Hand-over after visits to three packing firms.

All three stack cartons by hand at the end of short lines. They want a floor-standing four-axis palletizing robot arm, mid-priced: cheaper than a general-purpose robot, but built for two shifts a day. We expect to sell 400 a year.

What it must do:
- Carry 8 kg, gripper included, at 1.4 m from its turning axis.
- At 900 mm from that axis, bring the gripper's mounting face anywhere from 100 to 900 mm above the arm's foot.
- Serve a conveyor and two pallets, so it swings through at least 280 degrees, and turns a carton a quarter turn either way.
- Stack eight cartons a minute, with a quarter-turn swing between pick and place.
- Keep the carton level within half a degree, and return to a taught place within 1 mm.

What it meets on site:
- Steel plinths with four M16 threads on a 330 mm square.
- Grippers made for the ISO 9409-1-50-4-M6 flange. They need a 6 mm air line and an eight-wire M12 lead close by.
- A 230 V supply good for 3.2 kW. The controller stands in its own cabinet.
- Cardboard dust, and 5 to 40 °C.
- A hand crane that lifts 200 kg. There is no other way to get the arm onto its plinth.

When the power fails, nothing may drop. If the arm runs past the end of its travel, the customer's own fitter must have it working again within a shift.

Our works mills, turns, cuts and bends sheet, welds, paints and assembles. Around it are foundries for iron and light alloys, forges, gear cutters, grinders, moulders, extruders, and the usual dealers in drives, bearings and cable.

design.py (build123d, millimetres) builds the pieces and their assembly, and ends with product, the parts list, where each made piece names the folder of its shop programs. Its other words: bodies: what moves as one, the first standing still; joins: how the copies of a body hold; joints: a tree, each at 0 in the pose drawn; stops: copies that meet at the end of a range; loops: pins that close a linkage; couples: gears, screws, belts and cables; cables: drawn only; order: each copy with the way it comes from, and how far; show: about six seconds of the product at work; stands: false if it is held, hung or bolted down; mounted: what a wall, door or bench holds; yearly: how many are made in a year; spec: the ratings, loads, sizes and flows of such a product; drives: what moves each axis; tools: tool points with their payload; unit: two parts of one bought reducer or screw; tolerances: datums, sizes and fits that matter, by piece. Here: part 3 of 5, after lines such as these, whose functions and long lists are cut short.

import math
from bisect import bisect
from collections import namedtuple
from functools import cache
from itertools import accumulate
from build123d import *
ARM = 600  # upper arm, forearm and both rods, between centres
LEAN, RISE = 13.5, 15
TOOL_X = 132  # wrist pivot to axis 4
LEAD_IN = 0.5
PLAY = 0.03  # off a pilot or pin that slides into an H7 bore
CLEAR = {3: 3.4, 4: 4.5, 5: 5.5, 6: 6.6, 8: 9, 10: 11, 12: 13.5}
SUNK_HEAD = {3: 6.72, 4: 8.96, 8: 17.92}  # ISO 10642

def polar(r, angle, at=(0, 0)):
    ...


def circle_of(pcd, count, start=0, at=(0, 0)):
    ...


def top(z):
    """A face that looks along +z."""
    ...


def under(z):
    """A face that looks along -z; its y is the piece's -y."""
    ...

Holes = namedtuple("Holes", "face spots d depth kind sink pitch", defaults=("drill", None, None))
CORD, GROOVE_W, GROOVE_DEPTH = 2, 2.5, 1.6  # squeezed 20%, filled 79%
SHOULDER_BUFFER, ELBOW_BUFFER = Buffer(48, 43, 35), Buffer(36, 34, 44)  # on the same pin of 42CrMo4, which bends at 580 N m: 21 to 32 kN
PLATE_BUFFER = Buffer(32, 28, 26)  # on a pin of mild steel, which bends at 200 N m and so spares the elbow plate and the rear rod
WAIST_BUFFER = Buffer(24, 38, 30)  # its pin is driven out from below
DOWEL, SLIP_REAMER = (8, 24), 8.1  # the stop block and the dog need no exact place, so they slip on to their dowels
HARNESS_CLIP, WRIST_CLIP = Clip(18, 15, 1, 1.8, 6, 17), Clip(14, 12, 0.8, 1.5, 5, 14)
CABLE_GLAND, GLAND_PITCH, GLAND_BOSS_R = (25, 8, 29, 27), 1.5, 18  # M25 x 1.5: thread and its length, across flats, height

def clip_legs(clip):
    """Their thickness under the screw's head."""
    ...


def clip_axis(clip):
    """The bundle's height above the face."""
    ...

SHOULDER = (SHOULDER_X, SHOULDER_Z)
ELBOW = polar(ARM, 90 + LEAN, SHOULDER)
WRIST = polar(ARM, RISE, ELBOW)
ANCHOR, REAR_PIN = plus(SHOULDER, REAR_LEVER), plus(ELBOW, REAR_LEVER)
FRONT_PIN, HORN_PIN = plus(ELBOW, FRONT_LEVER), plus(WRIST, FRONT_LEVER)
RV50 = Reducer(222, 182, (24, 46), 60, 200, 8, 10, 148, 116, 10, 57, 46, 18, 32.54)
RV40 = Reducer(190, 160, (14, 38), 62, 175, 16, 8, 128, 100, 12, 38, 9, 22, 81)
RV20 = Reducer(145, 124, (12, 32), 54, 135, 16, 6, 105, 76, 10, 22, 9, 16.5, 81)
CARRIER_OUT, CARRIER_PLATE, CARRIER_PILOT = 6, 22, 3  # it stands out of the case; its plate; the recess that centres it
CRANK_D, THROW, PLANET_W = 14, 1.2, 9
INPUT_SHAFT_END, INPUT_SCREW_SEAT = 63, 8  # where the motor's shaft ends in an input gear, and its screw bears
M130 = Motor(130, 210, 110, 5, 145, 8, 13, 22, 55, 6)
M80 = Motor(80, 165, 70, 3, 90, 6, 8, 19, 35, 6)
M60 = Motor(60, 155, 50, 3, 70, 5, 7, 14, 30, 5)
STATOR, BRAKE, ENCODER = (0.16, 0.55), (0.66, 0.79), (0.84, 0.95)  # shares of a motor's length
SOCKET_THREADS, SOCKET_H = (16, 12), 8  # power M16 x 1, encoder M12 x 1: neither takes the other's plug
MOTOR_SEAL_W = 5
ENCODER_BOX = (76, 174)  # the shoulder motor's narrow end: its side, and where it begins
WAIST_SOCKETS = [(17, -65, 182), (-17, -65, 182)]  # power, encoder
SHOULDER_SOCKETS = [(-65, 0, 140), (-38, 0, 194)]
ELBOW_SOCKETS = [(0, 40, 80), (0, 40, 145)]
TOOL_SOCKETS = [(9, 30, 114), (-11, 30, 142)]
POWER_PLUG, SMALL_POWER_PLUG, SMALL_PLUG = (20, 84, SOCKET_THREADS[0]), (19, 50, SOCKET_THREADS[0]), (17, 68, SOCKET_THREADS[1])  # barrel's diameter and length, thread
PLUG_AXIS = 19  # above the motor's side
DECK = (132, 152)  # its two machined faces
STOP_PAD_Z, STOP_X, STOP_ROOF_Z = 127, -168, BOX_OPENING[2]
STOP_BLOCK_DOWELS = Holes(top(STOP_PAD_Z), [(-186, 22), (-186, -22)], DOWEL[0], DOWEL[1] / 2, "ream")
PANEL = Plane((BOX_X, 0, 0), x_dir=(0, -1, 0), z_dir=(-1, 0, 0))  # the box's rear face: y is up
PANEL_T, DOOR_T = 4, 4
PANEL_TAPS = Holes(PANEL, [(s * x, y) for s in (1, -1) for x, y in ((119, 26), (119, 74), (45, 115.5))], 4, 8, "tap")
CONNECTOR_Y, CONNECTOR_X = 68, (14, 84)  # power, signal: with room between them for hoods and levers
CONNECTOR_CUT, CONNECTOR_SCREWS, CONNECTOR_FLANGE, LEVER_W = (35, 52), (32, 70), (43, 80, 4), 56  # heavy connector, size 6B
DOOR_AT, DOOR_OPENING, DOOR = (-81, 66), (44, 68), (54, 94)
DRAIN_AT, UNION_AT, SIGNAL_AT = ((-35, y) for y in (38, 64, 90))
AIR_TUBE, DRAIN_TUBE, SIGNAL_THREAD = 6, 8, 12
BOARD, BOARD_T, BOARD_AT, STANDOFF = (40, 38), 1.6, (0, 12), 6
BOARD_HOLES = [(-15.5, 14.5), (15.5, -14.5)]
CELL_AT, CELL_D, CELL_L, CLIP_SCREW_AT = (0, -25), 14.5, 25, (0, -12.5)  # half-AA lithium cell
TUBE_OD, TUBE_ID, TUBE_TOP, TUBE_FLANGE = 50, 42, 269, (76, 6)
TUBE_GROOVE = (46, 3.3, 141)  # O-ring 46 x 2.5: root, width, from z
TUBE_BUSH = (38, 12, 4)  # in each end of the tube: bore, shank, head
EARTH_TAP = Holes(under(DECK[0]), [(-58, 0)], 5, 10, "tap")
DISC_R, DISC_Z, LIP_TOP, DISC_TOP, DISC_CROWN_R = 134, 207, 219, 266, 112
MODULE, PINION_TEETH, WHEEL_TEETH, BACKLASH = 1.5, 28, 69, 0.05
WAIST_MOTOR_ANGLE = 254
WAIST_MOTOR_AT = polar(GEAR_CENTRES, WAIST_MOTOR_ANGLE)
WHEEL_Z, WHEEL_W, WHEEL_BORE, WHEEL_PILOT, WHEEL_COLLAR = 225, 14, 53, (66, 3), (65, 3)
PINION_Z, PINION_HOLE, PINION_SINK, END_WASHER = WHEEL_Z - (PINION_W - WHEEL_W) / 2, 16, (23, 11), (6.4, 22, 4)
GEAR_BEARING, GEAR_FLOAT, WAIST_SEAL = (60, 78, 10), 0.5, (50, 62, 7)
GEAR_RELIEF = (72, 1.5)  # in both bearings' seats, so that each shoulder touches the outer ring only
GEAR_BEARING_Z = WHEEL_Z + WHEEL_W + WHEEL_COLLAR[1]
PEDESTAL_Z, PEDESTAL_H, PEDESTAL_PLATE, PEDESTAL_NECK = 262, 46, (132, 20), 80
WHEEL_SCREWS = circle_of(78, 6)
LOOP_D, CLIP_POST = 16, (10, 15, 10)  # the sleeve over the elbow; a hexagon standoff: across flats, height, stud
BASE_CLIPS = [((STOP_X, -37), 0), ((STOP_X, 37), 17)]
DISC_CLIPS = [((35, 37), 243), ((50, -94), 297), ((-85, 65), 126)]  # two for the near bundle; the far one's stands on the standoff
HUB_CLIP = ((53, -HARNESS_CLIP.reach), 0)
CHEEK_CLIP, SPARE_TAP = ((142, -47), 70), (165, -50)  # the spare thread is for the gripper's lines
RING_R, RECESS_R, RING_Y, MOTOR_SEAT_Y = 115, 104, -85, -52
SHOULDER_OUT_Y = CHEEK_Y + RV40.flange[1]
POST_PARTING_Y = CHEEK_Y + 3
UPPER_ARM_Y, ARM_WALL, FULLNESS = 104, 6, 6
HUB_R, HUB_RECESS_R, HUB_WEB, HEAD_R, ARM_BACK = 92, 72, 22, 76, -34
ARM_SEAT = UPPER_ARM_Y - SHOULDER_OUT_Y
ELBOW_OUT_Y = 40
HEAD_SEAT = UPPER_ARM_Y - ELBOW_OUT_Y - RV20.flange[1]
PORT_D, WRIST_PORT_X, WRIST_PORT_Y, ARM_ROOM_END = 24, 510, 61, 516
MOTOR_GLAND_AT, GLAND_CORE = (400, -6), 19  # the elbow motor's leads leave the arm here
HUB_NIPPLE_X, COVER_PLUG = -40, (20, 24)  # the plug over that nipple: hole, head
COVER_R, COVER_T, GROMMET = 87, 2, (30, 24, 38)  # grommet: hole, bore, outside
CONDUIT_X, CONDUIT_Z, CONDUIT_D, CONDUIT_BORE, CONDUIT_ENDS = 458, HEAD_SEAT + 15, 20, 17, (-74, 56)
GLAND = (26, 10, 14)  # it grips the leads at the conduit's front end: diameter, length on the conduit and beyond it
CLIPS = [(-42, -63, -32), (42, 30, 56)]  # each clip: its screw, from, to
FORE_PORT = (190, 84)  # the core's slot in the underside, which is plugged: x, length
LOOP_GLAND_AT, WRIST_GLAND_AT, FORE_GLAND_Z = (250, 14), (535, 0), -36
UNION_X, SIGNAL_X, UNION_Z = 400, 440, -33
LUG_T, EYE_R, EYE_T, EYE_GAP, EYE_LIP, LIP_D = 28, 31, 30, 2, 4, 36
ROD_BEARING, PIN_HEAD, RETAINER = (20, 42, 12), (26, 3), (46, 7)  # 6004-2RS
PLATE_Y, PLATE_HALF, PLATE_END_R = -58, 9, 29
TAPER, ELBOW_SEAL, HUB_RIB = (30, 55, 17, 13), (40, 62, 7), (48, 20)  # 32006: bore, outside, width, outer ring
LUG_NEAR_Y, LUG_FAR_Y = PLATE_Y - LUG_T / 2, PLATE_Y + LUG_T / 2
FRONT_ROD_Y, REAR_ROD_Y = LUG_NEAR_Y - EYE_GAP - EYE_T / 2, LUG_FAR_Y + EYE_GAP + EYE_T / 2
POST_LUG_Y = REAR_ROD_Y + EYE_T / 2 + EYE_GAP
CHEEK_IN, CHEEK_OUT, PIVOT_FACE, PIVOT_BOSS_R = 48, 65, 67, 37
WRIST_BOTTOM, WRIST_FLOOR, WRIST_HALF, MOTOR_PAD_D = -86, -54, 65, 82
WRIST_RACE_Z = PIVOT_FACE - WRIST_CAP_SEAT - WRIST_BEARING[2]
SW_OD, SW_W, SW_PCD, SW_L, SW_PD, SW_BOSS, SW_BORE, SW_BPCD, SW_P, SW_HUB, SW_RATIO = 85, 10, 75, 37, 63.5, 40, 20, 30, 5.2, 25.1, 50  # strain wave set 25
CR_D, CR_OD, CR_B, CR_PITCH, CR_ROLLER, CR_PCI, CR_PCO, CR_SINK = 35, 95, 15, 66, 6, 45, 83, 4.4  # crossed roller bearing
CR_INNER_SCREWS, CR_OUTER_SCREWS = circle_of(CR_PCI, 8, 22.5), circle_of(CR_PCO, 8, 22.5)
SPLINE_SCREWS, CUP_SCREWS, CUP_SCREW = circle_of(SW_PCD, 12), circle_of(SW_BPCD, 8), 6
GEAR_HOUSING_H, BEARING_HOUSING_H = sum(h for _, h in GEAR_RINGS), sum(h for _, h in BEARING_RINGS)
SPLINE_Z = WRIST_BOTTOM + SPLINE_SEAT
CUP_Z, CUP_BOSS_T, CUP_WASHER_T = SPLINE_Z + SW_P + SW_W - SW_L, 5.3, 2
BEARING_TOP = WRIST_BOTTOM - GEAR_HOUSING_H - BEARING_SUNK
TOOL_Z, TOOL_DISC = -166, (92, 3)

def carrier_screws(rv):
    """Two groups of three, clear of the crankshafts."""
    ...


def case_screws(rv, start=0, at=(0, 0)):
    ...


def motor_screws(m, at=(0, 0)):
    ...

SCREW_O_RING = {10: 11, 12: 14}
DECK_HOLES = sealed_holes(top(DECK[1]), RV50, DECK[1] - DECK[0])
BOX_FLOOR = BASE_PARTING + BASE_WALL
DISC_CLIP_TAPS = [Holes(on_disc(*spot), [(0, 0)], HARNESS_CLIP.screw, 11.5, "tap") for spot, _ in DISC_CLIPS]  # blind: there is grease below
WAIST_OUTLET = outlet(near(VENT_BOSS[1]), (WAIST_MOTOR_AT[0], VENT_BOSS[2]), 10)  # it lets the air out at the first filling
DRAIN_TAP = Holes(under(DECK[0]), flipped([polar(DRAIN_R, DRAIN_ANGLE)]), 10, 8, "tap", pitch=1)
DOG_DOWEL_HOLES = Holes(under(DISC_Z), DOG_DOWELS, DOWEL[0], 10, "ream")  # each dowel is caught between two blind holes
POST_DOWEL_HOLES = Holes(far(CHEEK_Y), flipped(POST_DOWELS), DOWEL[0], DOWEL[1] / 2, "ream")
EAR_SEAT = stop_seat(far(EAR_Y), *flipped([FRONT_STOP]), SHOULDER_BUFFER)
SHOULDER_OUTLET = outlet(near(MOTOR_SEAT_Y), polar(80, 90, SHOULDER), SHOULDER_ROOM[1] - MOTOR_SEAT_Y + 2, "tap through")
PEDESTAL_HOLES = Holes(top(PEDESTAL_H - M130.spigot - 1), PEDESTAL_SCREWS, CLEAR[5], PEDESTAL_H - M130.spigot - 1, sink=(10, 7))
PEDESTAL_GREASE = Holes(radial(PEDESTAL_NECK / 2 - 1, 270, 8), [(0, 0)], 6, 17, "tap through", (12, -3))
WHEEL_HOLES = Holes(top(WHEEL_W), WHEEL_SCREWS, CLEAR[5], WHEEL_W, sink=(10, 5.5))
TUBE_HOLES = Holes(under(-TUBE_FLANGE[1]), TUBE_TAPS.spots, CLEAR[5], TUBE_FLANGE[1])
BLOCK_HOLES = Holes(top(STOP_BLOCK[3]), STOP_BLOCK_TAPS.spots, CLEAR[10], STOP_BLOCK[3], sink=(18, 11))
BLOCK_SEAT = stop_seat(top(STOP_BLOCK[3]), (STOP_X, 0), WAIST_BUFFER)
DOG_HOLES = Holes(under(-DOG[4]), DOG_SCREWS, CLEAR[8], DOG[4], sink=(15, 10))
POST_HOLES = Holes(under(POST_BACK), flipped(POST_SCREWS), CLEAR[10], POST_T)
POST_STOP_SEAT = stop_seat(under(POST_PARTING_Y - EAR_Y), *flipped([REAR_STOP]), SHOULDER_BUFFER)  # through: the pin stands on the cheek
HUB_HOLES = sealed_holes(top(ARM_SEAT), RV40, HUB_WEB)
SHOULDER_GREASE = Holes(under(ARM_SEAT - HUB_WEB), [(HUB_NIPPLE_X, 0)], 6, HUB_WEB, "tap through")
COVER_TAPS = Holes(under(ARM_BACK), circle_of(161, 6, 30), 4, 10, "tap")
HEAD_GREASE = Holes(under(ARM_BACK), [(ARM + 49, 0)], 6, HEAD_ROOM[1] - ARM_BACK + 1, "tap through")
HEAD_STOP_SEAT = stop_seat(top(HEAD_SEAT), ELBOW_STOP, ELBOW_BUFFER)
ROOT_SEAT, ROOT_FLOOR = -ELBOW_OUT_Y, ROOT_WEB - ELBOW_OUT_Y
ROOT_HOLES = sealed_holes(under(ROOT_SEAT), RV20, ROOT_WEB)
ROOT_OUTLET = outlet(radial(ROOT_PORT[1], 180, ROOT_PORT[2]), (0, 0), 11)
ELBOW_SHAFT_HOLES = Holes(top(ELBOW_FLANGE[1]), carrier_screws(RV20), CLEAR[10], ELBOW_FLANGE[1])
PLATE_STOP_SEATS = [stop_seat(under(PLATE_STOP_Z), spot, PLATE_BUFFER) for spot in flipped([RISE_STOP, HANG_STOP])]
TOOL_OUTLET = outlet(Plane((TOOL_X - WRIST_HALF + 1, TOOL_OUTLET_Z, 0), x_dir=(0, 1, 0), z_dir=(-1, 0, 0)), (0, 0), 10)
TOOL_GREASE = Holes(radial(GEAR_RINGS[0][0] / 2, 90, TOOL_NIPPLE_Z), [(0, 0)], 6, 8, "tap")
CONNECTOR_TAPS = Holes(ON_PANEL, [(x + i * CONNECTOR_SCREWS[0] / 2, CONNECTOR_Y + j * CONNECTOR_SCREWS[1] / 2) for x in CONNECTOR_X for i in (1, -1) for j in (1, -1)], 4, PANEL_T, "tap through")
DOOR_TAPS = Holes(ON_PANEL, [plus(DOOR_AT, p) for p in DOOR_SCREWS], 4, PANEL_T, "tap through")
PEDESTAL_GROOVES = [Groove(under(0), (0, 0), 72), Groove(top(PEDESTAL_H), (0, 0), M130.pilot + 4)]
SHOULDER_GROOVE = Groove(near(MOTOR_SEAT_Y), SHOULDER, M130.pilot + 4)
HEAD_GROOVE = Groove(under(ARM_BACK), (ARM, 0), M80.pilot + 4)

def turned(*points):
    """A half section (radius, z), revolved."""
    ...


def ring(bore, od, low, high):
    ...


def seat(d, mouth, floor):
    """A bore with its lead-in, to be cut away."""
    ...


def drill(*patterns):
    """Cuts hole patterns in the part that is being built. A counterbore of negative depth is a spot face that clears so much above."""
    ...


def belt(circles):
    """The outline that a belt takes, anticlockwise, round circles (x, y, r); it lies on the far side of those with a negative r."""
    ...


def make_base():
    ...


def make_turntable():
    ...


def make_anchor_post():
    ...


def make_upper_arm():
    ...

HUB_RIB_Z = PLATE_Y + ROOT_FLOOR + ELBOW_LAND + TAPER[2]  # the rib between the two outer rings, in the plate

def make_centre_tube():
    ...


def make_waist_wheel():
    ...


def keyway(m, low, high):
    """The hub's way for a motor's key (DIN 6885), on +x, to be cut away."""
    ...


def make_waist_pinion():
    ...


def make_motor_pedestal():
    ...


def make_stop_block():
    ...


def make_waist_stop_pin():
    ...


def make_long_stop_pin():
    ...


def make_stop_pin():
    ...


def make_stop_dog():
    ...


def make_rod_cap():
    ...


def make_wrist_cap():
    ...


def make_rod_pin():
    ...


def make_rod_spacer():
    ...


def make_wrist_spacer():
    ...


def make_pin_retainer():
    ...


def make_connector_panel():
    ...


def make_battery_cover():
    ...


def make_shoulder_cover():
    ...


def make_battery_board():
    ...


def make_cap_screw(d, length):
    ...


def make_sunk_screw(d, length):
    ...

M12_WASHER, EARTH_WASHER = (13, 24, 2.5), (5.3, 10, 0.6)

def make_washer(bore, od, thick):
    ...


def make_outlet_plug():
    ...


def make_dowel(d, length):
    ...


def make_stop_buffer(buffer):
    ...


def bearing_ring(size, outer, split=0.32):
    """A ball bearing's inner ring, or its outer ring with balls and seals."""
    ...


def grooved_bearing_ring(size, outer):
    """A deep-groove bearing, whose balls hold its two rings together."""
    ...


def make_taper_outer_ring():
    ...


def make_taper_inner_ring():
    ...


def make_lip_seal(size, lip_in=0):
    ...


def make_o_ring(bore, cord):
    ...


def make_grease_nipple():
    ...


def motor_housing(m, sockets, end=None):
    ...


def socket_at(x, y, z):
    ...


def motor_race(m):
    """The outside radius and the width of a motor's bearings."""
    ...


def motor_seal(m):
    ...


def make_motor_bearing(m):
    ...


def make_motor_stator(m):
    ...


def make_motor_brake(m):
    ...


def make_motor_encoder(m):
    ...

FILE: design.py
def make_motor_rotor(m):
    r, z = m.shaft / 2, lambda share: round(share * m.length)
    magnets, disc = m.side / 4, 0.27 * m.side
    with BuildPart() as rotor:
        add(turned((0, -m.out), (r - LEAD_IN, -m.out), (r, LEAD_IN - m.out), (r, -m.spigot), (r + 1.5, -m.spigot), (r + 1.5, z(STATOR[0])), (magnets, z(STATOR[0])), (magnets, z(STATOR[1])), (r + 1.5, z(STATOR[1])),
                   (r + 1.5, z(BRAKE[0]) + 3), (disc, z(BRAKE[0]) + 3), (disc, z(BRAKE[0]) + 7), (r + 1.5, z(BRAKE[0]) + 7), (r + 1.5, z(BRAKE[1])), (4.5, z(BRAKE[1])), (4.5, z(ENCODER[1])), (0, z(ENCODER[1]))))
        with BuildSketch(Plane.YZ.offset(r - m.key / 2 - 0.5)):
            with Locations((0, -m.out + 2 + 0.3 * m.out)):
                SlotOverall(0.6 * m.out, m.key, rotation=90)
        extrude(amount=m.key)
        add(ring(0, shaft_tap(m), -m.out, 18 - m.out), mode=Mode.SUBTRACT)
    return rotor.part


def shaft_tap(m):
    return 6 if m.shaft > 15 else 5


def make_plug(size):
    """An angled plug on its socket's root; the barrel points along +x."""
    d, long, socket = size
    r = d / 2
    with BuildPart() as plug:
        add(ring(0, d + 1, 0, PLUG_AXIS))
        with Locations(Plane((-r, 0, PLUG_AXIS), z_dir=(1, 0, 0))):
            add(turned((0, 0), (r - 3, 0), (r - 0.3, 3), (r - 0.3, 0.42 * long), (r - 1.5, 0.42 * long), (r - 1.5, 0.47 * long), (r, 0.47 * long), (r, 0.72 * long), (r - 1.5, 0.74 * long), (r - 1.5, 0.82 * long), (r, 0.82 * long),
                       (r, long - 2), (r - 2, long), (r - 4, long), (r - 4, long - 12), (0, long - 12)))
        add(ring(0, socket, 0, SOCKET_H + 1), mode=Mode.SUBTRACT)
    return plug.part


# The reducers' insides, as sold; lobes, pins and teeth are drawn smooth.
def crank_spots(rv):
    return circle_of(2 * (rv.sun + rv.planet), 2)


def planet_z(rv):
    """The hollow reducer has its spur stage on the motor's side, the others in the carrier's face."""
    return rv.length + 2 if rv is RV50 else 2


def disc_width(rv):
    return (rv.length - CARRIER_PLATE - 14 - 1.5) / 2


def make_reducer_case(rv):
    r, race, (z0, z1), end = (rv.spigot - PLAY) / 2, rv.carrier / 2 + 7, rv.flange, rv.length
    root = rv.spigot / 2 - 1.6
    groove = [(r, z1 + 4), (root, z1 + 4), (root, z1 + 6.7), (r, z1 + 6.7)]
    with BuildPart() as case:
        add(turned((race, CARRIER_OUT), (r - 1, CARRIER_OUT), (r - 1, z0), (rv.od / 2, z0), (rv.od / 2, z1), (r, z1), *groove, (r, end - 1), (r - 1, end), (race, end), (race, end - 13), (race - 3, end - 13),
                   (race - 3, CARRIER_PLATE), (race, CARRIER_PLATE)))
        drill(Holes(top(z1), case_screws(rv), CLEAR[rv.screw], z1 - z0))
    return case.part


def make_reducer_carrier(rv):
    r = rv.carrier / 2
    with BuildPart() as carrier:
        add(turned((rv.bore / 2, 0), (r - 4.7, 0), (r - 4.7, 1.6), (r - 2, 1.6), (r - 2, 0), (r - LEAD_IN, 0), (r - PLAY / 2, LEAD_IN), (r - PLAY / 2, CARRIER_PLATE), (rv.bore / 2, CARRIER_PLATE)))
        add(ring(rv.bore, rv.carrier, rv.length - 14, rv.length))
        with Locations(*circle_of(rv.out_pcd - 8, 2, 90)):
            add(ring(0, 20, CARRIER_PLATE, rv.length - 14))
        with Locations(*crank_spots(rv)):
            add(ring(0, CRANK_D, min(planet_z(rv), 8) - 2, rv.length), mode=Mode.SUBTRACT)
            if rv is not RV50:
                add(ring(0, 2 * rv.planet + 2, 0, PLANET_W + 3), mode=Mode.SUBTRACT)
        if rv is RV50:
            add(seat(GEAR_BEARING[1], rv.length, rv.length - GEAR_BEARING[2]), mode=Mode.SUBTRACT)
            add(ring(0, GEAR_RELIEF[0], rv.length - GEAR_BEARING[2] - GEAR_RELIEF[1], rv.length), mode=Mode.SUBTRACT)
        drill(Holes(under(0), carrier_screws(rv), rv.out_screw, 18, "drill"))
    return carrier.part


def make_reducer_disc(rv):
    with BuildPart() as disc:
        with BuildSketch():
            with Locations((0, THROW)):
                Circle(rv.carrier / 2 + 3.8 - THROW)
                Circle(rv.bore / 2 + THROW, mode=Mode.SUBTRACT)
                with Locations(*crank_spots(rv)):
                    Circle(CRANK_D / 2 + THROW + 1, mode=Mode.SUBTRACT)
                with Locations(*circle_of(rv.out_pcd - 8, 2, 90)):
                    Circle(10.5 + THROW, mode=Mode.SUBTRACT)
        extrude(amount=disc_width(rv))
    return disc.part


def make_reducer_crank(rv):
    z, wide = planet_z(rv), disc_width(rv)
    with BuildPart() as crank:
        add(ring(0, CRANK_D, min(z, 8), max(z, rv.length)))
        add(ring(0, 2 * rv.planet - 0.2, z, z + PLANET_W - 1))
        for k, side in enumerate((1, -1)):
            with Locations((0, side * THROW, CARRIER_PLATE + 0.5 + k * (wide + 0.5))):
                add(ring(0, CRANK_D + 2 * THROW + 2, 0, wide))
    return crank.part


def make_reducer_bearing(rv):
    return ring(rv.carrier + 0.06, rv.carrier + 14, 0, 10)


def make_reducer_seal(rv):
    return make_lip_seal((rv.carrier, rv.carrier + 14, 5), 0.7)


def make_input_gear(rv, m):
    r, end = m.shaft / 2 + 5.5, INPUT_SHAFT_END + m.out - m.spigot - 4
    with BuildPart() as gear:
        add(turned((0, 2), (rv.sun, 2), (rv.sun, 12), (rv.sun - 0.5, 13), (rv.sun - 0.5, INPUT_SHAFT_END - 7), (r, INPUT_SHAFT_END - 7), (r, end), (0, end)))
        add(seat(m.shaft, end, INPUT_SHAFT_END), mode=Mode.SUBTRACT)
        add(keyway(m, INPUT_SHAFT_END, end), mode=Mode.SUBTRACT)
        drill(Holes(under(2), [(0, 0)], CLEAR[6], INPUT_SHAFT_END, sink=(11, INPUT_SCREW_SEAT - 2)))
    return gear.part


CENTRE_GEAR_TOP = WHEEL_Z - DECK[1]


def make_centre_gear():
    low, z, pilot = RV50.length - GEAR_BEARING[2] + 0.5, planet_z(RV50), WHEEL_PILOT[0] / 2 - PLAY / 2
    with BuildPart() as gear:
        add(turned((WHEEL_BORE / 2, low), (GEAR_BEARING[0] / 2 - LEAD_IN, low), (GEAR_BEARING[0] / 2, low + LEAD_IN), (GEAR_BEARING[0] / 2, RV50.length), (WHEEL_COLLAR[0] / 2, RV50.length), (WHEEL_COLLAR[0] / 2, z), (RV50.sun, z),
                   (RV50.sun, CENTRE_GEAR_TOP), (pilot, CENTRE_GEAR_TOP), (pilot, CENTRE_GEAR_TOP + 2), (pilot - LEAD_IN, CENTRE_GEAR_TOP + 2.5), (WHEEL_BORE / 2, CENTRE_GEAR_TOP + 2.5)))
        drill(Holes(top(CENTRE_GEAR_TOP), WHEEL_SCREWS, 5, CENTRE_GEAR_TOP - z))
    return gear.part


def make_circular_spline():
    with BuildPart() as spline:
        add(ring(1.002 * SW_PD, SW_OD, 0, SW_W))  # its fine teeth are drawn smooth
        chamfer(spline.edges().filter_by(GeomType.CIRCLE).group_by(SortBy.RADIUS)[-1], 0.8)
        drill(Holes(top(SW_W), SPLINE_SCREWS, CLEAR[4], SW_W))
    return spline.part


def make_flexspline():
    r, t, low, b = 0.4965 * SW_PD, 0.012 * SW_PD, CUP_Z - SPLINE_Z, SW_BOSS / 2
    with BuildPart() as cup:
        add(turned((SW_BORE / 2, low), (b, low), (b, low + t / 2), (r - 4 * t, low + t / 2), (r - t / 2, low + 4 * t), (r - t / 2, -t), (r, 0), (r, SW_W), (r - 1.5 * t, SW_W), (r - 1.5 * t, -t), (r - 1.5 * t, low + 4.5 * t),
                   (r - 4.5 * t, low + 1.5 * t), (b, low + 1.5 * t), (b, low + CUP_BOSS_T), (SW_BORE / 2, low + CUP_BOSS_T)))
        drill(Holes(top(low + CUP_BOSS_T), CUP_SCREWS, CLEAR[CUP_SCREW], CUP_BOSS_T))
    return cup.part


WAVE_WEB = 5  # the motor's shaft ends on it
OLDHAM = (34, 3, 5, 0.2)  # the hub's flange and its thickness, the dogs' width, the plug's float


def make_wave_generator():
    r, bore = 0.475 * SW_PD, SW_HUB / 2 + OLDHAM[3]
    with BuildPart() as plug:
        add(turned((bore, 0.3), (r, 0.3), (r, SW_W - 0.3), (r - 2.3, SW_W - 0.3), (r - 2.3, SW_W - 2), (r - 6, SW_W - 2), (r - 6, SW_W - 0.3), (bore, SW_W - 0.3)))
        with BuildSketch(top(SW_W)):
            Rectangle(OLDHAM[2], OLDHAM[0] + 2)
        extrude(amount=-OLDHAM[1], mode=Mode.SUBTRACT)
    return plug.part


def make_oldham_hub():
    """It lets the wave generator centre itself in the flexspline, whatever the motor's shaft runs out."""
    (flange, thick, dog, _), hub, bore = OLDHAM, SW_HUB / 2, M60.shaft / 2
    with BuildPart() as coupling:  # its cross disc and retaining ring are drawn in one with it
        add(turned((bore, 0), (CLEAR[5] / 2, 0), (CLEAR[5] / 2, -WAVE_WEB), (hub, -WAVE_WEB), (hub, -1), (hub + 2, -1), (hub + 2, 0.3), (hub, 0.3), (hub, SW_W - 0.3), (flange / 2, SW_W - 0.3), (flange / 2, SW_W + thick),
                   (hub, SW_W + thick), (hub, SW_W + SW_P), (bore, SW_W + SW_P)))
        with BuildSketch(top(SW_W)):
            Rectangle(dog, flange - 2)
            Circle(hub - 1, mode=Mode.SUBTRACT)
        extrude(amount=-thick)
        add(keyway(M60, 0, SW_W + SW_P), mode=Mode.SUBTRACT)
    return coupling.part


def make_crossed_outer_ring():
    p, h, c = CR_PITCH / 2 + 0.25, CR_ROLLER * 0.707, CR_B / 2
    with BuildPart() as outer:
        add(turned((p, 0), (CR_OD / 2 - 0.7, 0), (CR_OD / 2, 0.7), (CR_OD / 2, CR_B - 0.7), (CR_OD / 2 - 0.7, CR_B), (p, CR_B), (p, c + h), (p + h, c), (p, c - h)))
        drill(Holes(top(CR_B), CR_OUTER_SCREWS, CLEAR[4], CR_B, sink=(8, CR_SINK)))
    return outer.part


def make_crossed_inner_ring():
    p, h, c = CR_PITCH / 2, CR_ROLLER * 0.707, CR_B / 2
    with BuildPart() as inner:  # the row of rollers is drawn as one ridge
        add(turned((CR_D / 2 + 0.7, 0), (p - 0.25, 0), (p - 0.25, c - h), (p, c - h), (p + h, c), (p, c + h), (p - 0.25, c + h), (p - 0.25, CR_B), (CR_D / 2 + 0.7, CR_B), (CR_D / 2, CR_B - 0.7), (CR_D / 2, 0.7)))
        drill(Holes(top(CR_B), CR_INNER_SCREWS, 4, CR_B))
    return inner.part


def make_heavy_connector(power):
    """The power connector has two modules of pins, the signal connector an insert of sockets, so that their cables cannot be changed over."""
    wide, long, thick = CONNECTOR_FLANGE
    with BuildPart() as socket:
        with BuildSketch():
            RectangleRounded(wide, long, 4)
            with GridLocations(*CONNECTOR_SCREWS, 2, 2):
                Circle(CLEAR[4] / 2, mode=Mode.SUBTRACT)
        extrude(amount=thick)
        with BuildSketch(top(thick)):
            RectangleRounded(wide, 60, 5)
        extrude(amount=25)
        with BuildSketch(top(thick + 25)):
            RectangleRounded(wide - 7, 53, 3)
        extrude(amount=-12, mode=Mode.SUBTRACT)
        with BuildSketch(top(thick + 13)):
            if power:
                for y, pitch, count, r in ((4, 9, 3, 2), (-4, 7, 4, 0.8)):
                    with Locations((0, y + 11), (0, y - 11)), GridLocations(pitch, 0, count, 1):
                        Circle(r)
            else:
                RectangleRounded(wide - 13, 46, 2)
                with GridLocations(6, 7, 4, 6):
                    Circle(0.9, mode=Mode.SUBTRACT)
        extrude(amount=9)
        with BuildSketch():
            Rectangle(CONNECTOR_CUT[0] - 5, CONNECTOR_CUT[1] - 6)
        extrude(amount=-14)
        with BuildSketch(Plane.YZ.offset(wide / 2 + 1.5), Plane.YZ.offset(-wide / 2 - 4)):  # the locking lever passes outside the hood
            add(belt([(-20, 18, 8), (24, 16, 8), (16, 33, 10), (2, 56, 6), (-14, 47, 6)]))
        extrude(amount=2.5)
        with Locations(Plane((-wide / 2 - 4, 2, 56), z_dir=(1, 0, 0))):
            add(ring(0, 10, 0, wide + 8))
        with Locations(Plane((0, 0, thick + 7), z_dir=(1, 0, 0))):  # its pivots
            add(ring(0, 8, -LEVER_W / 2, LEVER_W / 2))
    return socket.part


def make_union(tube, plugged=False):
    r = tube / 2
    with BuildPart() as union:  # push-in, for a bulkhead
        add(turned((r, -18), (r + 2, -18), (r + 2, -12), (r + 3, -11), (r + 3, 12), (r + 2, 12), (r + 2, 14), (r + 3, 14), (r + 3, 15), (r, 15)))
        with BuildSketch():
            RegularPolygon(r + 4, 6, major_radius=False, rotation=30)
            Circle(r + 1, mode=Mode.SUBTRACT)
        extrude(amount=7)
        if plugged:
            add(turned((0, 0), (r, 0), (r, 21), (r + 2, 21), (r + 2, 26), (0, 26)))
    return union.part


def make_drain_fitting():
    r, screwed = DRAIN_TUBE / 2, DRAIN_TAP.d / 2
    with BuildPart() as fitting:
        add(turned((r - 1, -7), (screwed - 0.6, -7), (screwed, -6.4), (screwed, 0), (r + 2.8, 0), (r + 2.8, 17), (r + 1, 17), (r + 1, 18), (r + 2, 18), (r + 2, 20), (r, 20), (r, 2), (r - 1, 2)))
        with BuildSketch():
            RegularPolygon(r + 3, 6, major_radius=False)
            Circle(r + 1, mode=Mode.SUBTRACT)
        extrude(amount=5)
    return fitting.part


def make_signal_socket():
    r = SIGNAL_THREAD / 2
    with BuildPart() as socket:
        add(turned((0, -14), (r - 1.5, -14), (r - 1.5, -10), (r, -9), (r, 15), (r - 1.2, 15), (r - 1.2, 6), (0, 6)))
        with BuildSketch():
            RegularPolygon(r + 1.5, 6, major_radius=False, rotation=30)
        extrude(amount=4)
        with BuildSketch(top(6)):
            with Locations((0, 0), *circle_of(5.5, 7)):
                Circle(0.4)
        extrude(amount=6)
    return socket.part


def make_cover_plug():
    hole, head = (d / 2 for d in COVER_PLUG)
    return turned((0, 0), (hole - 1.2, 0), (hole - 1.2, -8), (hole - 0.5, -8), (hole + 0.4, -COVER_T - 1), (hole, -COVER_T), (hole, 0), (head, 0), (head, 1), (head - 1, 1.5), (0, 1.5))


def make_tube_bush():
    bore, shank, head = TUBE_BUSH
    with BuildPart() as bush:
        add(turned((bore / 2, -shank), (TUBE_ID / 2 - LEAD_IN, -shank), (TUBE_ID / 2, LEAD_IN - shank), (TUBE_ID / 2, 0), (TUBE_OD / 2, 0), (TUBE_OD / 2, head), (bore / 2, head)))
        fillet(bush.edges().group_by(Axis.Z)[-1].sort_by(SortBy.RADIUS)[0], head)
    return bush.part


def make_grommet():
    hole, bore, od = (d / 2 for d in GROMMET)
    return turned((bore, -2.5), (od - 1, -2.5), (od, 0), (hole, 0), (hole, COVER_T), (od, COVER_T), (od - 1, COVER_T + 2.5), (bore, COVER_T + 2.5))


def make_cable_bush():
    r = PORT_D / 2
    return turned((r - 3, -8), (r - 1, -8), (r + 0.3, -7), (r + 0.3, 0), (r + 2.5, 0), (r + 2.5, 2), (r - 2, 3), (r - 3, 2))


def make_slot_plug():
    """z = 0 is the wall's outside, +z its inside."""
    length, wide, grip = FORE_PORT[1], PORT_D + 4, ARM_WALL + 1.5
    with BuildPart() as plug:
        for low, high, lip in ((-1.5, 0, 5), (0, grip, 0), (grip, grip + 1.5, 5)):
            with BuildSketch(top(low)):
                SlotOverall(length + lip, wide + lip)
                if low >= 0:
                    SlotOverall(length - 4, wide - 4, mode=Mode.SUBTRACT)
            extrude(amount=high - low)
    return plug.part


def make_clip_band(clip):
    """Its bundle runs along y, and its screw stands on +x."""
    t, axis, end = clip.band, clip_axis(clip), clip.reach + clip.wide / 2
    r, bend, upper = axis - t / 2, 1.5 + t / 2, clip_legs(clip) - t / 2
    fall = math.degrees(math.asin((axis - upper - bend) / (r + bend)))
    knee = polar(r + bend, -fall, (0, axis))
    with BuildPart() as band:
        with BuildLine(Plane.XZ) as path:
            Line((end, t / 2), (0, t / 2))
            CenterArc((0, axis), r, -90, -270 - fall)
            CenterArc(knee, bend, 180 - fall, 90 + fall)
            Line((knee[0], upper), (end, upper))
        with BuildSketch(Plane((end, 0, t / 2), x_dir=(0, 1, 0), z_dir=(-1, 0, 0))):
            Rectangle(clip.wide, t)
        sweep(path=path.line)
        drill(Holes(top(clip_legs(clip)), [(clip.reach, 0)], clip.screw + 0.4, clip_legs(clip)))
        fillet(band.edges().filter_by(Axis.Z).group_by(Axis.X)[-1], 0.4 * clip.wide)
    return band.part


def make_clip_liner(clip):
    t, lip = clip.band, 0.8
    with BuildPart() as liner:
        with BuildSketch(Plane.YZ) as channel:  # it grips the band's edges
            with Locations((0, (t + clip.liner - lip) / 2)):
                Rectangle(clip.wide + 3 * lip, t + clip.liner + lip)
            with Locations((0, t / 2)):
                Rectangle(clip.wide + 0.1, t + 0.1, mode=Mode.SUBTRACT)
            with Locations((0, -0.5)):
                Rectangle(clip.wide - 4, 1.2, mode=Mode.SUBTRACT)
        extrude(amount=0.44 * clip.d)
        revolve(channel.sketch, axis=Axis((0, 0, clip_axis(clip)), (0, 1, 0)), revolution_arc=278 + clip.d)
        split(bisect_by=Plane.XY)  # the screw presses the lips flat on the face below
    return liner.part


MOTOR_LEADS = [((0, 4), 7.5), ((0, -4.5), 6)]  # the holes in a gland's insert


def make_cable_gland(holes):
    d, long, af, high = CABLE_GLAND
    r, throat = d / 2, 8.9
    with BuildPart() as gland:  # body, insert and dome nut are drawn as one
        add(turned((throat, -long), (r - 0.7, -long), (r, 0.7 - long), (r, 17), (af / 2 - 0.5, 17), (af / 2 - 1, high - 5), (r - 1.5, high), (throat, high), (throat, high - 2), (0, high - 2), (0, 10), (throat, 10)))
        for z, tall in ((0, 6.5), (7.5, 10)):
            with BuildSketch(top(z)):
                RegularPolygon(af / 2, 6, major_radius=False)
                Circle(r - 1, mode=Mode.SUBTRACT)
            extrude(amount=tall)
        drill(*(Holes(top(high), [spot], size, high) for spot, size in holes))
    return gland.part


def make_conduit():
    return ring(CONDUIT_BORE, CONDUIT_D, 0, CONDUIT_ENDS[1] - CONDUIT_ENDS[0])


def make_conduit_gland():
    d, cuff, nut = GLAND
    with BuildPart() as gland:
        add(turned((CONDUIT_D / 2, -cuff), (d / 2 - 1, -cuff), (d / 2 - 1, 1), (d / 2 - 2, 1), (d / 2 - 2, nut - 2), (d / 2 - 4, nut), (LOOP_D / 2, nut), (LOOP_D / 2, 0), (CONDUIT_D / 2, 0)))
        with BuildSketch(top(3)):
            RegularPolygon(d / 2, 6)
            Circle(CONDUIT_D / 2, mode=Mode.SUBTRACT)
        extrude(amount=nut - 6)
    return gland.part


def make_conduit_clip(screw, start, end):
    axis = CONDUIT_Z - HEAD_SEAT
    with BuildPart() as clip:
        with BuildSketch(Plane.XZ.offset(screw - start)):
            with Locations((0, (axis + 7) / 2)):
                RectangleRounded(CONDUIT_D + 8, axis + 7, 3)
            with Locations((0, axis)):
                Circle(CONDUIT_D / 2, mode=Mode.SUBTRACT)
        extrude(amount=start - end)
        drill(Holes(top(axis - CONDUIT_D / 2 - 0.5), [(0, 0)], CLEAR[4], axis, sink=(SUNK_HEAD[4], 0)), Holes(top(axis), [(0, 0)], SUNK_HEAD[4], CONDUIT_D / 2 + 0.5))
    return clip.part


def make_standoff(af, high, stud, d):
    with BuildPart() as standoff:
        with BuildSketch():
            RegularPolygon(af / 2, 6, major_radius=False)
        extrude(amount=high)
        add(ring(0, d, -stud, 0))
        add(ring(0, d, high / 6, high), mode=Mode.SUBTRACT)
    return standoff.part


CLIP_T = 1.2


def make_cell():
    with BuildPart() as cell:
        Cylinder(CELL_D / 2, CELL_L, rotation=(0, 90, 0))
        chamfer(cell.edges().filter_by(GeomType.CIRCLE), 0.5)
    return cell.part


def make_cell_clip():
    reach, r = CELL_AT[1] - CLIP_SCREW_AT[1], CELL_D / 2
    with BuildPart() as clip:
        with BuildSketch(Plane.YZ):
            with Locations((reach, r + CLIP_T)):
                Circle(r + CLIP_T)
            Polygon((4, 0), (4, 2 * CLIP_T), (reach, 2 * CLIP_T), (reach, 0), align=None)
            with Locations((reach, r + CLIP_T)):
                Circle(r, mode=Mode.SUBTRACT)
        extrude(amount=5, both=True)
        drill(Holes(top(2 * CLIP_T), [(0, 0)], CLEAR[3], 2 * CLIP_T))
    return clip.part


def make_earth_lug():
    with BuildPart() as lug:
        add(ring(5.3, 10, 0, 1))
        with Locations((-8, 0, 0.5)):
            Box(8, 4, 1)
        with Locations(Plane((-11, 0, 2), z_dir=(-1, 0, 0))):
            add(ring(0, 4, 0, 8))
    return lug.part


# ---- Places
def side(at, y, angle=0):
    """A flat-built link's place: its origin at (x, z), its z = 0 at that y."""
    return Pos(at[0], y, at[1]) * Rot(90, 0, 0) * Rot(0, 0, angle)


def clip_place(screw, way, clip, hand=1):
    """A clip whose bundle runs that way on the face, to the left (hand 1) or the right (-1) of its screw."""
    return screw * Rot(0, 0, way - 90 * hand) * Pos(-clip.reach, 0, 0)


FLIP = Rot(180, 0, 0)
AT_UPPER, AT_FORE = side(SHOULDER, UPPER_ARM_Y, 90 + LEAN), side(ELBOW, 0, RISE)
AT_PLATE, AT_WRIST, AT_POST = side(ELBOW, PLATE_Y), side(WRIST, 0), side((0, 0), POST_PARTING_Y)
AT_REAR_ROD, AT_FRONT_ROD = side(ANCHOR, REAR_ROD_Y, 90 + LEAN), side(FRONT_PIN, FRONT_ROD_Y, RISE)
AT_PANEL = PANEL.location
AT_DOOR = AT_PANEL * Pos(*DOOR_AT, PANEL_T)
INSIDE_DOOR = AT_DOOR * Rot(0, 180, 0)
AT_CONNECTORS = [AT_PANEL * Pos(x, CONNECTOR_Y, PANEL_T) for x in CONNECTOR_X]
AT_UNIONS = [AT_PANEL * Pos(*UNION_AT, PANEL_T), AT_FORE * Pos(UNION_X, 0, UNION_Z) * FLIP]
AT_SIGNALS = [AT_PANEL * Pos(*SIGNAL_AT, PANEL_T), AT_FORE * Pos(SIGNAL_X, 0, UNION_Z) * FLIP]
AT_DRAIN, AT_DRAIN_FITTING = AT_PANEL * Pos(*DRAIN_AT, PANEL_T), DRAIN_TAP.face.location * Pos(*DRAIN_TAP.spots[0])
AT_BLOCK, AT_DOG = Pos(0, 0, STOP_PAD_Z), Pos(0, 0, DISC_Z)
AT_TUBE_BUSHES = [Pos(0, 0, DECK[0] - TUBE_FLANGE[1]) * FLIP, Pos(0, 0, TUBE_TOP)]
AT_PEDESTAL = Pos(*WAIST_MOTOR_AT, PEDESTAL_Z)
AT_COVER = AT_UPPER * under(ARM_BACK).location
AT_TOOL = Pos(WRIST[0] + TOOL_X, 0, WRIST[1])
AT_GEAR_HOUSING = AT_TOOL * Pos(0, 0, WRIST_BOTTOM)
AT_BEARING_HOUSING = AT_GEAR_HOUSING * Pos(0, 0, -GEAR_HOUSING_H)
AT_SPLINE, AT_HUB, AT_FLANGE = (AT_TOOL * Pos(0, 0, z) for z in (SPLINE_Z, BEARING_TOP, TOOL_Z))
AT_ELBOW_SHAFT = AT_FORE * Pos(0, 0, ROOT_FLOOR)
# each reducer: the place of its case and of its carrier
AT_RV50 = (Pos(0, 0, DECK[1]) * Rot(0, 0, WAIST_MOTOR_ANGLE), Pos(0, 0, DECK[1]))
AT_RV40 = (side(SHOULDER, SHOULDER_OUT_Y), side(SHOULDER, SHOULDER_OUT_Y, 90 + LEAN))
AT_RV20 = (side(ELBOW, ELBOW_OUT_Y, 90 + LEAN) * FLIP, side(ELBOW, ELBOW_OUT_Y, RISE) * FLIP)
AT_M1, AT_M2 = AT_PEDESTAL * Pos(0, 0, PEDESTAL_H), side(SHOULDER, MOTOR_SEAT_Y)
AT_M3, AT_M4 = AT_UPPER * Pos(ARM, 0, ARM_BACK) * FLIP, AT_TOOL * Pos(0, 0, WRIST_FLOOR)
# a tooth of the wheel points at a gap of the pinion
AT_WHEEL = Pos(0, 0, WHEEL_Z) * Rot(0, 0, WAIST_MOTOR_ANGLE)
PINION_TURN = Rot(0, 0, WAIST_MOTOR_ANGLE + 180 / PINION_TEETH)
AT_PINION = Pos(*WAIST_MOTOR_AT, PINION_Z) * PINION_TURN
# each rod end: z = 0 on the lug's face, +z toward the rod's cap
AT_ENDS = [side(ANCHOR, POST_LUG_Y, 90 + LEAN), side(REAR_PIN, LUG_FAR_Y, 90 + LEAN) * FLIP, side(FRONT_PIN, LUG_NEAR_Y, RISE), side(HORN_PIN, LUG_NEAR_Y, RISE)]
AT_PIVOTS = [AT_WRIST, AT_WRIST * FLIP]
AT_TAPERS = [AT_PLATE * Pos(0, 0, HUB_RIB_Z) * FLIP, AT_PLATE * Pos(0, 0, HUB_RIB_Z + HUB_RIB[1])]
CLIP_HANDS = [1, -1, 1, 1, 1, -1, -1]
CLIP_SEATS = [*((Pos(*spot, BOX_FLOOR), way) for spot, way in BASE_CLIPS), *((holes.face.location * Pos(0, 0, lift), way) for holes, (_, way), lift in zip(DISC_CLIP_TAPS, DISC_CLIPS, (0, 0, CLIP_POST[1]))),
              (AT_UPPER * Pos(*HUB_CLIP[0], ARM_SEAT - HUB_WEB) * FLIP, -HUB_CLIP[1]), (AT_WRIST * Pos(*CHEEK_CLIP[0], -CHEEK_OUT) * FLIP, -CHEEK_CLIP[1])]
CLIP_SIZES = 6 * [HARNESS_CLIP] + [WRIST_CLIP]
AT_P_CLIPS = [clip_place(screw, way, clip, hand) for (screw, way), clip, hand in zip(CLIP_SEATS, CLIP_SIZES, CLIP_HANDS)]
AT_MOTOR_GLAND = AT_UPPER * Pos(*MOTOR_GLAND_AT, ARM_BACK) * FLIP
AT_LOOP_GLAND, AT_WRIST_GLAND = (AT_FORE * Pos(*spot, FORE_GLAND_Z) * FLIP for spot in (LOOP_GLAND_AT, WRIST_GLAND_AT))
AT_GLAND = AT_UPPER * Plane((CONDUIT_X, CONDUIT_ENDS[0], CONDUIT_Z), x_dir=(1, 0, 0), z_dir=(0, -1, 0)).location
AT_CLIPS = [AT_UPPER * Pos(CONDUIT_X, c[0], HEAD_SEAT) for c in CLIPS]
AT_BUSH = AT_UPPER * Plane((WRIST_PORT_X, WRIST_PORT_Y, 0), z_dir=(0, 1, 0)).location
AT_POWER_PLUGS = [AT_M1 * socket_at(*WAIST_SOCKETS[0]), AT_M2 * socket_at(*SHOULDER_SOCKETS[0]) * Rot(0, 0, 90)]
AT_SMALL_POWER_PLUGS = [AT_M3 * socket_at(*ELBOW_SOCKETS[0]) * Rot(0, 0, 90), AT_M4 * socket_at(*TOOL_SOCKETS[0])]
AT_SMALL_PLUGS = [at * socket_at(*sockets[1]) * Rot(0, 0, turn) for at, sockets, turn in ((AT_M1, WAIST_SOCKETS, 0), (AT_M2, SHOULDER_SOCKETS, 90), (AT_M3, ELBOW_SOCKETS, 90), (AT_M4, TOOL_SOCKETS, 0))]


def on(place, holes, lift=None):
    """Where the screws of a hole pattern bear: on its face, in its counterbores, or lift above it."""
    z = lift if lift is not None else -max(holes.sink[1], 0) if holes.sink else 0
    return [place * holes.face.location * Pos(*p, z) for p in holes.spots]


def in_groove(place, g):
    return place * g.face.location * Pos(*g.at, -GROOVE_DEPTH / 2)


def case_seats(rv, at):
    return [at[0] * Pos(*p, rv.flange[0]) * FLIP for p in case_screws(rv)]


def motor_seats(m, at):
    return [at * Pos(*p, m.flange) for p in motor_screws(m)]


def motor_races(m, at):
    return [at * Pos(0, 0, z) for z in (4, round(BRAKE[0] * m.length) - motor_race(m)[1])]


def motor_seal_place(m, at):
    return at * Pos(0, 0, MOTOR_SEAL_W - m.spigot) * FLIP

def disc_places(rv, at):
    return [at[1] * Pos(0, 0, CARRIER_PLATE + 0.5 + k * (disc_width(rv) + 0.5)) * Rot(0, 0, 180 * k) for k in (0, 1)]


def main_races(rv, at):
    return [at[0] * Pos(0, 0, z) for z in (CARRIER_PLATE - 10, rv.length - 13)]


HERE = Location()
AT_WAIST_STOP, AT_ELBOW_STOP = on(AT_BLOCK, BLOCK_SEAT) + on(AT_UPPER, HEAD_STOP_SEAT)
AT_SHOULDER_STOPS = on(HERE, EAR_SEAT) + on(AT_POST, POST_STOP_SEAT)  # back, forward
AT_PLATE_STOPS = [at for holes in PLATE_STOP_SEATS for at in on(AT_PLATE, holes)]  # forearm up, down

if __name__ == "__main__":
    cap, sunk = make_cap_screw, make_sunk_screw
    stator, brake, encoder, rotor, race = (cache(f) for f in (make_motor_stator, make_motor_brake, make_motor_encoder, make_motor_rotor, make_motor_bearing))
    disc, crank, main_race = (cache(f) for f in (make_reducer_disc, make_reducer_crank, make_reducer_bearing))
    ball_ring, grooved_ring, plug, o_ring, washer, dowel, buffer = (cache(f) for f in (bearing_ring, grooved_bearing_ring, make_plug, make_o_ring, make_washer, make_dowel, make_stop_buffer))
    rod_pin, rod_spacer, retainer, rod_cap, wrist_cap, wrist_spacer = make_rod_pin(), make_rod_spacer(), make_pin_retainer(), make_rod_cap(), make_wrist_cap(), make_wrist_spacer()
    nipple, union, signal_socket, tube_bush = make_grease_nipple(), make_union(AIR_TUBE), make_signal_socket(), make_tube_bush()
    long_stop_pin, short_stop_pin, clip_band, clip_liner = make_long_stop_pin(), make_stop_pin(), cache(make_clip_band), cache(make_clip_liner)
    taper_outer, taper_inner, standoff, outlet_plug = make_taper_outer_ring(), make_taper_inner_ring(), make_standoff(5.5, STANDOFF, 3, 3), make_outlet_plug()
    hub_seats = [AT_UPPER * Pos(*p, ARM_SEAT - HUB_WEB) * FLIP for p in HUB_HOLES.spots]
    gear_races = [Pos(0, 0, GEAR_BEARING_Z), AT_RV50[1] * Pos(0, 0, RV50.length - GEAR_BEARING[2])]
    rod_races = [end * Pos(0, 0, EYE_GAP + EYE_LIP + k * ROD_BEARING[2]) for end in AT_ENDS for k in (0, 1)]
    near_race, far_race = (at * Pos(0, 0, WRIST_RACE_Z) for at in AT_PIVOTS)
    board_posts = [INSIDE_DOOR * Pos(-x, y + BOARD_AT[1]) for x, y in BOARD_HOLES]
    assembly = Compound(children=[
        HERE * make_base(),  # Base-1
        AT_BLOCK * make_stop_block(),  # Stop block-1
        *[at * cap(10, 40) for at in on(AT_BLOCK, BLOCK_HOLES)],  # Stop block screw
        *[at * dowel(*DOWEL) for holes in (STOP_BLOCK_DOWELS, DOG_DOWEL_HOLES) for at in on(HERE, holes, -holes.depth)],  # Stop dowel
        AT_WAIST_STOP * Pos(0, 0, -WAIST_BUFFER.sunk) * make_waist_stop_pin(),  # Waist stop pin-1
        AT_WAIST_STOP * buffer(WAIST_BUFFER),  # Waist stop buffer-1
        *[at * Pos(0, 0, -PLATE_BUFFER.sunk) * short_stop_pin for at in AT_PLATE_STOPS],  # Stop pin
        *[at * buffer(PLATE_BUFFER) for at in AT_PLATE_STOPS],  # Stop buffer
        *[at * Pos(0, 0, -SHOULDER_BUFFER.sunk) * long_stop_pin for at in AT_SHOULDER_STOPS],  # Long stop pin
        *[at * buffer(SHOULDER_BUFFER) for at in AT_SHOULDER_STOPS],  # Long stop buffer
        AT_ELBOW_STOP * Pos(0, 0, -ELBOW_BUFFER.sunk) * long_stop_pin,  # Long stop pin-3
        AT_ELBOW_STOP * buffer(ELBOW_BUFFER),  # Elbow stop buffer-1
        *[at * clip_band(HARNESS_CLIP) for at in AT_P_CLIPS[:6]],  # Harness clip band
        *[at * clip_liner(HARNESS_CLIP) for at in AT_P_CLIPS[:6]],  # Harness clip liner
        *[at * Pos(HARNESS_CLIP.reach, 0, clip_legs(HARNESS_CLIP)) * cap(6, 12) for at in AT_P_CLIPS[:6]],  # Harness clip screw, thread lock
        DISC_CLIP_TAPS[2].face.location * make_standoff(*CLIP_POST, HARNESS_CLIP.screw),  # Clip standoff, thread lock-1
        AT_PANEL * make_connector_panel(),  # Connector panel-1
        *[at * cap(4, 10) for at in on(HERE, PANEL_TAPS, PANEL_T)],  # Panel screw
        AT_CONNECTORS[0] * make_heavy_connector(True),  # Heavy connector-1
        AT_CONNECTORS[1] * make_heavy_connector(False),  # Signal connector-1
        *[at * cap(4, 8) for at in on(AT_PANEL, CONNECTOR_TAPS, CONNECTOR_FLANGE[2])],  # Connector screw
        *[at * union for at in AT_UNIONS],  # Air union
        *[at * signal_socket for at in AT_SIGNALS],  # Gripper socket
        AT_DRAIN * make_union(DRAIN_TUBE, True),  # Drain union-1
        AT_DRAIN_FITTING * make_drain_fitting(),  # Drain fitting-1
        AT_DOOR * make_battery_cover(),  # Battery cover-1
        *[at * cap(4, 8) for at in on(AT_PANEL, DOOR_TAPS, DOOR_T)],  # Battery cover screw
        *[at * standoff for at in board_posts],  # Standoff
        INSIDE_DOOR * Pos(*BOARD_AT, STANDOFF) * make_battery_board(),  # Battery board-1
        *[at * Pos(0, 0, STANDOFF + BOARD_T) * cap(3, 6) for at in board_posts],  # Board screw
        INSIDE_DOOR * Pos(*CELL_AT, CELL_D / 2 + CLIP_T) * make_cell(),  # Encoder backup cell-1
        INSIDE_DOOR * Pos(*CLIP_SCREW_AT) * make_cell_clip(),  # Cell clip-1
        INSIDE_DOOR * Pos(*CLIP_SCREW_AT, 2 * CLIP_T) * cap(3, 6),  # Board screw-3
        on(HERE, EARTH_TAP)[0] * make_earth_lug(),  # Earth lug-1
        on(HERE, EARTH_TAP, 1)[0] * washer(*EARTH_WASHER),  # Earth washer-1
        on(HERE, EARTH_TAP, 1 + EARTH_WASHER[2])[0] * cap(5, 10),  # Earth screw-1
        Pos(0, 0, DECK[0]) * make_centre_tube(),  # Centre tube-1
        *[at * tube_bush for at in AT_TUBE_BUSHES],  # Tube bush
        Pos(0, 0, TUBE_GROOVE[2] + TUBE_GROOVE[1] / 2) * make_o_ring(TUBE_GROOVE[0], 2.5),  # Tube O-ring-1
        *[at * cap(5, 16) for at in on(Pos(0, 0, DECK[0]), TUBE_HOLES)],  # Tube screw
        AT_RV50[0] * make_reducer_case(RV50),  # Waist reducer case-1
        AT_RV50[0] * Pos(0, 0, CARRIER_OUT) * make_reducer_seal(RV50),  # Waist reducer seal-1
        *[at * main_race(RV50) for at in main_races(RV50, AT_RV50)],  # Waist reducer main bearing
        AT_RV50[1] * make_reducer_carrier(RV50),  # Waist reducer carrier-1
        *[at * disc(RV50) for at in disc_places(RV50, AT_RV50)],  # Waist reducer cycloid disc
        *[AT_RV50[1] * Pos(*p) * crank(RV50) for p in crank_spots(RV50)],  # Waist reducer crankshaft
        AT_RV50[0] * make_centre_gear(),  # Waist reducer input gear-1
        AT_RV50[0] * Pos(0, 0, RV50.flange[1] + 5.35) * make_o_ring(RV50.spigot - 3.2, 2),  # Waist case O-ring-1
        AT_RV50[1] * Pos(0, 0, 0.8) * make_o_ring(RV50.carrier - 8.7, 2),  # Waist carrier O-ring-1
        *[at * cap(10, 40) for at in case_seats(RV50, AT_RV50)],  # Waist case screw
        *[Pos(*p, DECK[0]) * FLIP * cap(10, 35) for p in DECK_HOLES.spots],  # Waist carrier screw
        *[at * o_ring(SCREW_O_RING[10], CORD) for at in on(HERE, DECK_HOLES, -GROOVE_DEPTH / 2) + on(AT_FORE, ROOT_HOLES, -GROOVE_DEPTH / 2)],  # Small screw O-ring
        *[at * o_ring(SCREW_O_RING[12], CORD) for at in on(AT_UPPER, HUB_HOLES, -GROOVE_DEPTH / 2)],  # Large screw O-ring
        AT_WHEEL * make_waist_wheel(),  # Waist wheel-1
        *[at * cap(5, 16) for at in on(AT_WHEEL, WHEEL_HOLES)],  # Wheel screw, thread lock
        *[at * grooved_ring(GEAR_BEARING, True) for at in gear_races],  # Gear bearing outer ring
        *[at * grooved_ring(GEAR_BEARING, False) for at in gear_races],  # Gear bearing inner ring
        Pos(0, 0, PEDESTAL_Z - 0.5) * FLIP * make_lip_seal(WAIST_SEAL),  # Waist seal-1
        HERE * make_turntable(),  # Turntable-1
        AT_DOG * make_stop_dog(),  # Stop dog-1
        *[at * cap(8, 25) for at in on(AT_DOG, DOG_HOLES)],  # Dog screw
        AT_PEDESTAL * make_motor_pedestal(),  # Motor pedestal-1
        *[at * cap(5, 40) for at in on(AT_PEDESTAL, PEDESTAL_HOLES)],  # Pedestal screw
        *[at * nipple for at in on(AT_PEDESTAL, PEDESTAL_GREASE) + on(AT_UPPER, SHOULDER_GREASE) + on(AT_UPPER, HEAD_GREASE) + on(AT_GEAR_HOUSING, TOOL_GREASE)],  # Grease nipple
        *[at * outlet_plug for at in on(HERE, WAIST_OUTLET) + on(HERE, SHOULDER_OUTLET) + on(AT_FORE, ROOT_OUTLET, -1) + on(AT_WRIST, TOOL_OUTLET)],  # Grease outlet plug
        in_groove(AT_PEDESTAL, PEDESTAL_GROOVES[0]) * o_ring(PEDESTAL_GROOVES[0].bore, CORD),  # Pedestal O-ring-1
        in_groove(AT_PEDESTAL, PEDESTAL_GROOVES[1]) * o_ring(PEDESTAL_GROOVES[1].bore, CORD),  # Waist motor O-ring-1
        in_groove(HERE, SHOULDER_GROOVE) * o_ring(SHOULDER_GROOVE.bore, CORD),  # Shoulder motor O-ring-1
        in_groove(AT_UPPER, HEAD_GROOVE) * o_ring(HEAD_GROOVE.bore, CORD),  # Elbow motor O-ring-1
        AT_M1 * motor_housing(M130, WAIST_SOCKETS),  # Waist motor housing-1
        AT_M1 * stator(M130),  # Waist motor stator-1
        AT_M1 * brake(M130),  # Waist motor brake-1
        AT_M1 * encoder(M130),  # Waist motor encoder-1
        *[at * race(M130) for at in motor_races(M130, AT_M1)],  # Waist motor bearing
        motor_seal_place(M130, AT_M1) * make_lip_seal(motor_seal(M130)),  # Waist motor seal-1
        AT_M1 * PINION_TURN * rotor(M130),  # Waist motor rotor-1
        AT_PINION * make_waist_pinion(),  # Waist pinion-1
        AT_PINION * Pos(0, 0, PINION_SINK[1]) * FLIP * washer(*END_WASHER),  # Pinion washer-1
        AT_PINION * Pos(0, 0, PINION_SINK[1] - END_WASHER[2]) * FLIP * cap(6, 35),  # Pinion screw, thread lock-1
        *[at * cap(8, 25) for at in motor_seats(M130, AT_M1)],  # Waist motor screw
        AT_RV40[0] * make_reducer_case(RV40),  # Shoulder reducer case-1
        AT_RV40[0] * Pos(0, 0, CARRIER_OUT) * make_reducer_seal(RV40),  # Shoulder reducer seal-1
        *[at * main_race(RV40) for at in main_races(RV40, AT_RV40)],  # Shoulder reducer main bearing
        AT_RV40[1] * make_reducer_carrier(RV40),  # Shoulder reducer carrier-1
        *[at * disc(RV40) for at in disc_places(RV40, AT_RV40)],  # Shoulder reducer cycloid disc
        *[AT_RV40[1] * Pos(*p) * crank(RV40) for p in crank_spots(RV40)],  # Shoulder reducer crankshaft
        AT_RV40[0] * make_input_gear(RV40, M130),  # Shoulder reducer input gear-1
        AT_RV40[0] * Pos(0, 0, RV40.flange[1] + 5.35) * make_o_ring(RV40.spigot - 3.2, 2),  # Shoulder case O-ring-1
        AT_RV40[1] * Pos(0, 0, 0.8) * make_o_ring(RV40.carrier - 8.7, 2),  # Shoulder carrier O-ring-1
        *[at * cap(8, 40) for at in case_seats(RV40, AT_RV40)],  # Shoulder case screw
        *[at * washer(*M12_WASHER) for at in hub_seats],  # Shoulder carrier washer
        *[at * Pos(0, 0, M12_WASHER[2]) * cap(12, 40) for at in hub_seats],  # Shoulder carrier screw
        *[at[0] * Pos(0, 0, INPUT_SCREW_SEAT) * FLIP * cap(6, 70) for at in (AT_RV40, AT_RV20)],  # Input gear screw, thread lock
        AT_M2 * motor_housing(M130, SHOULDER_SOCKETS, ENCODER_BOX),  # Shoulder motor housing-1
        AT_M2 * stator(M130),  # Shoulder motor stator-1
        AT_M2 * brake(M130),  # Shoulder motor brake-1
        AT_M2 * encoder(M130),  # Shoulder motor encoder-1
        *[at * race(M130) for at in motor_races(M130, AT_M2)],  # Shoulder motor bearing
        motor_seal_place(M130, AT_M2) * make_lip_seal(motor_seal(M130)),  # Shoulder motor seal-1
        AT_M2 * rotor(M130),  # Shoulder motor rotor-1
        *[at * cap(8, 25) for at in motor_seats(M130, AT_M2)],  # Shoulder motor screw
        *[at * plug(POWER_PLUG) for at in AT_POWER_PLUGS],  # Power plug
        *[at * plug(SMALL_POWER_PLUG) for at in AT_SMALL_POWER_PLUGS],  # Small power plug
        *[at * plug(SMALL_PLUG) for at in AT_SMALL_PLUGS],  # Small plug
        AT_POST * make_anchor_post(),  # Anchor post-1
        *[at * dowel(*DOWEL) for at in on(HERE, POST_DOWEL_HOLES, -POST_DOWEL_HOLES.depth)],  # Post dowel
        *[at * cap(10, 35) for at in on(AT_POST, POST_HOLES)],  # Post screw
        AT_UPPER * make_upper_arm(),  # Upper arm-1
        AT_COVER * make_shoulder_cover(),  # Shoulder cover-1
        AT_COVER * make_grommet(),  # Grommet-1
        AT_COVER * Pos(*SHOULDER_GREASE.spots[0], COVER_T) * make_cover_plug(),  # Cover plug-1
        *[at * cap(4, 10) for at in on(AT_UPPER, COVER_TAPS, COVER_T)],  # Shoulder cover screw
        AT_BUSH * make_cable_bush(),  # Cable bush-1
        AT_MOTOR_GLAND * make_cable_gland(MOTOR_LEADS),  # Motor lead gland-1
        AT_CLIPS[0] * make_conduit_clip(*CLIPS[0]),  # Long conduit clip-1
        AT_CLIPS[1] * make_conduit_clip(*CLIPS[1]),  # Short conduit clip-1
        *[at * Pos(0, 0, CONDUIT_Z - HEAD_SEAT - CONDUIT_D / 2 - 0.5) * sunk(4, 12) for at in AT_CLIPS],  # Clip screw
        AT_UPPER * Pos(CONDUIT_X, CONDUIT_ENDS[0], CONDUIT_Z) * Rot(-90, 0, 0) * make_conduit(),  # Conduit-1
        AT_GLAND * make_conduit_gland(),  # Conduit gland-1
        AT_RV20[0] * make_reducer_case(RV20),  # Elbow reducer case-1
        AT_RV20[0] * Pos(0, 0, CARRIER_OUT) * make_reducer_seal(RV20),  # Elbow reducer seal-1
        *[at * main_race(RV20) for at in main_races(RV20, AT_RV20)],  # Elbow reducer main bearing
        AT_RV20[1] * make_reducer_carrier(RV20),  # Elbow reducer carrier-1
        *[at * disc(RV20) for at in disc_places(RV20, AT_RV20)],  # Elbow reducer cycloid disc
        *[AT_RV20[1] * Pos(*p) * crank(RV20) for p in crank_spots(RV20)],  # Elbow reducer crankshaft
        AT_RV20[0] * make_input_gear(RV20, M80),  # Elbow reducer input gear-1
        AT_RV20[0] * Pos(0, 0, RV20.flange[1] + 5.35) * make_o_ring(RV20.spigot - 3.2, 2),  # Elbow case O-ring-1
        AT_RV20[1] * Pos(0, 0, 0.8) * make_o_ring(RV20.carrier - 8.7, 2),  # Elbow carrier O-ring-1
        *[at * cap(6, 35) for at in case_seats(RV20, AT_RV20)],  # Elbow case screw
        *[at * cap(10, 45) for at in on(AT_ELBOW_SHAFT, ELBOW_SHAFT_HOLES)],  # Elbow carrier screw
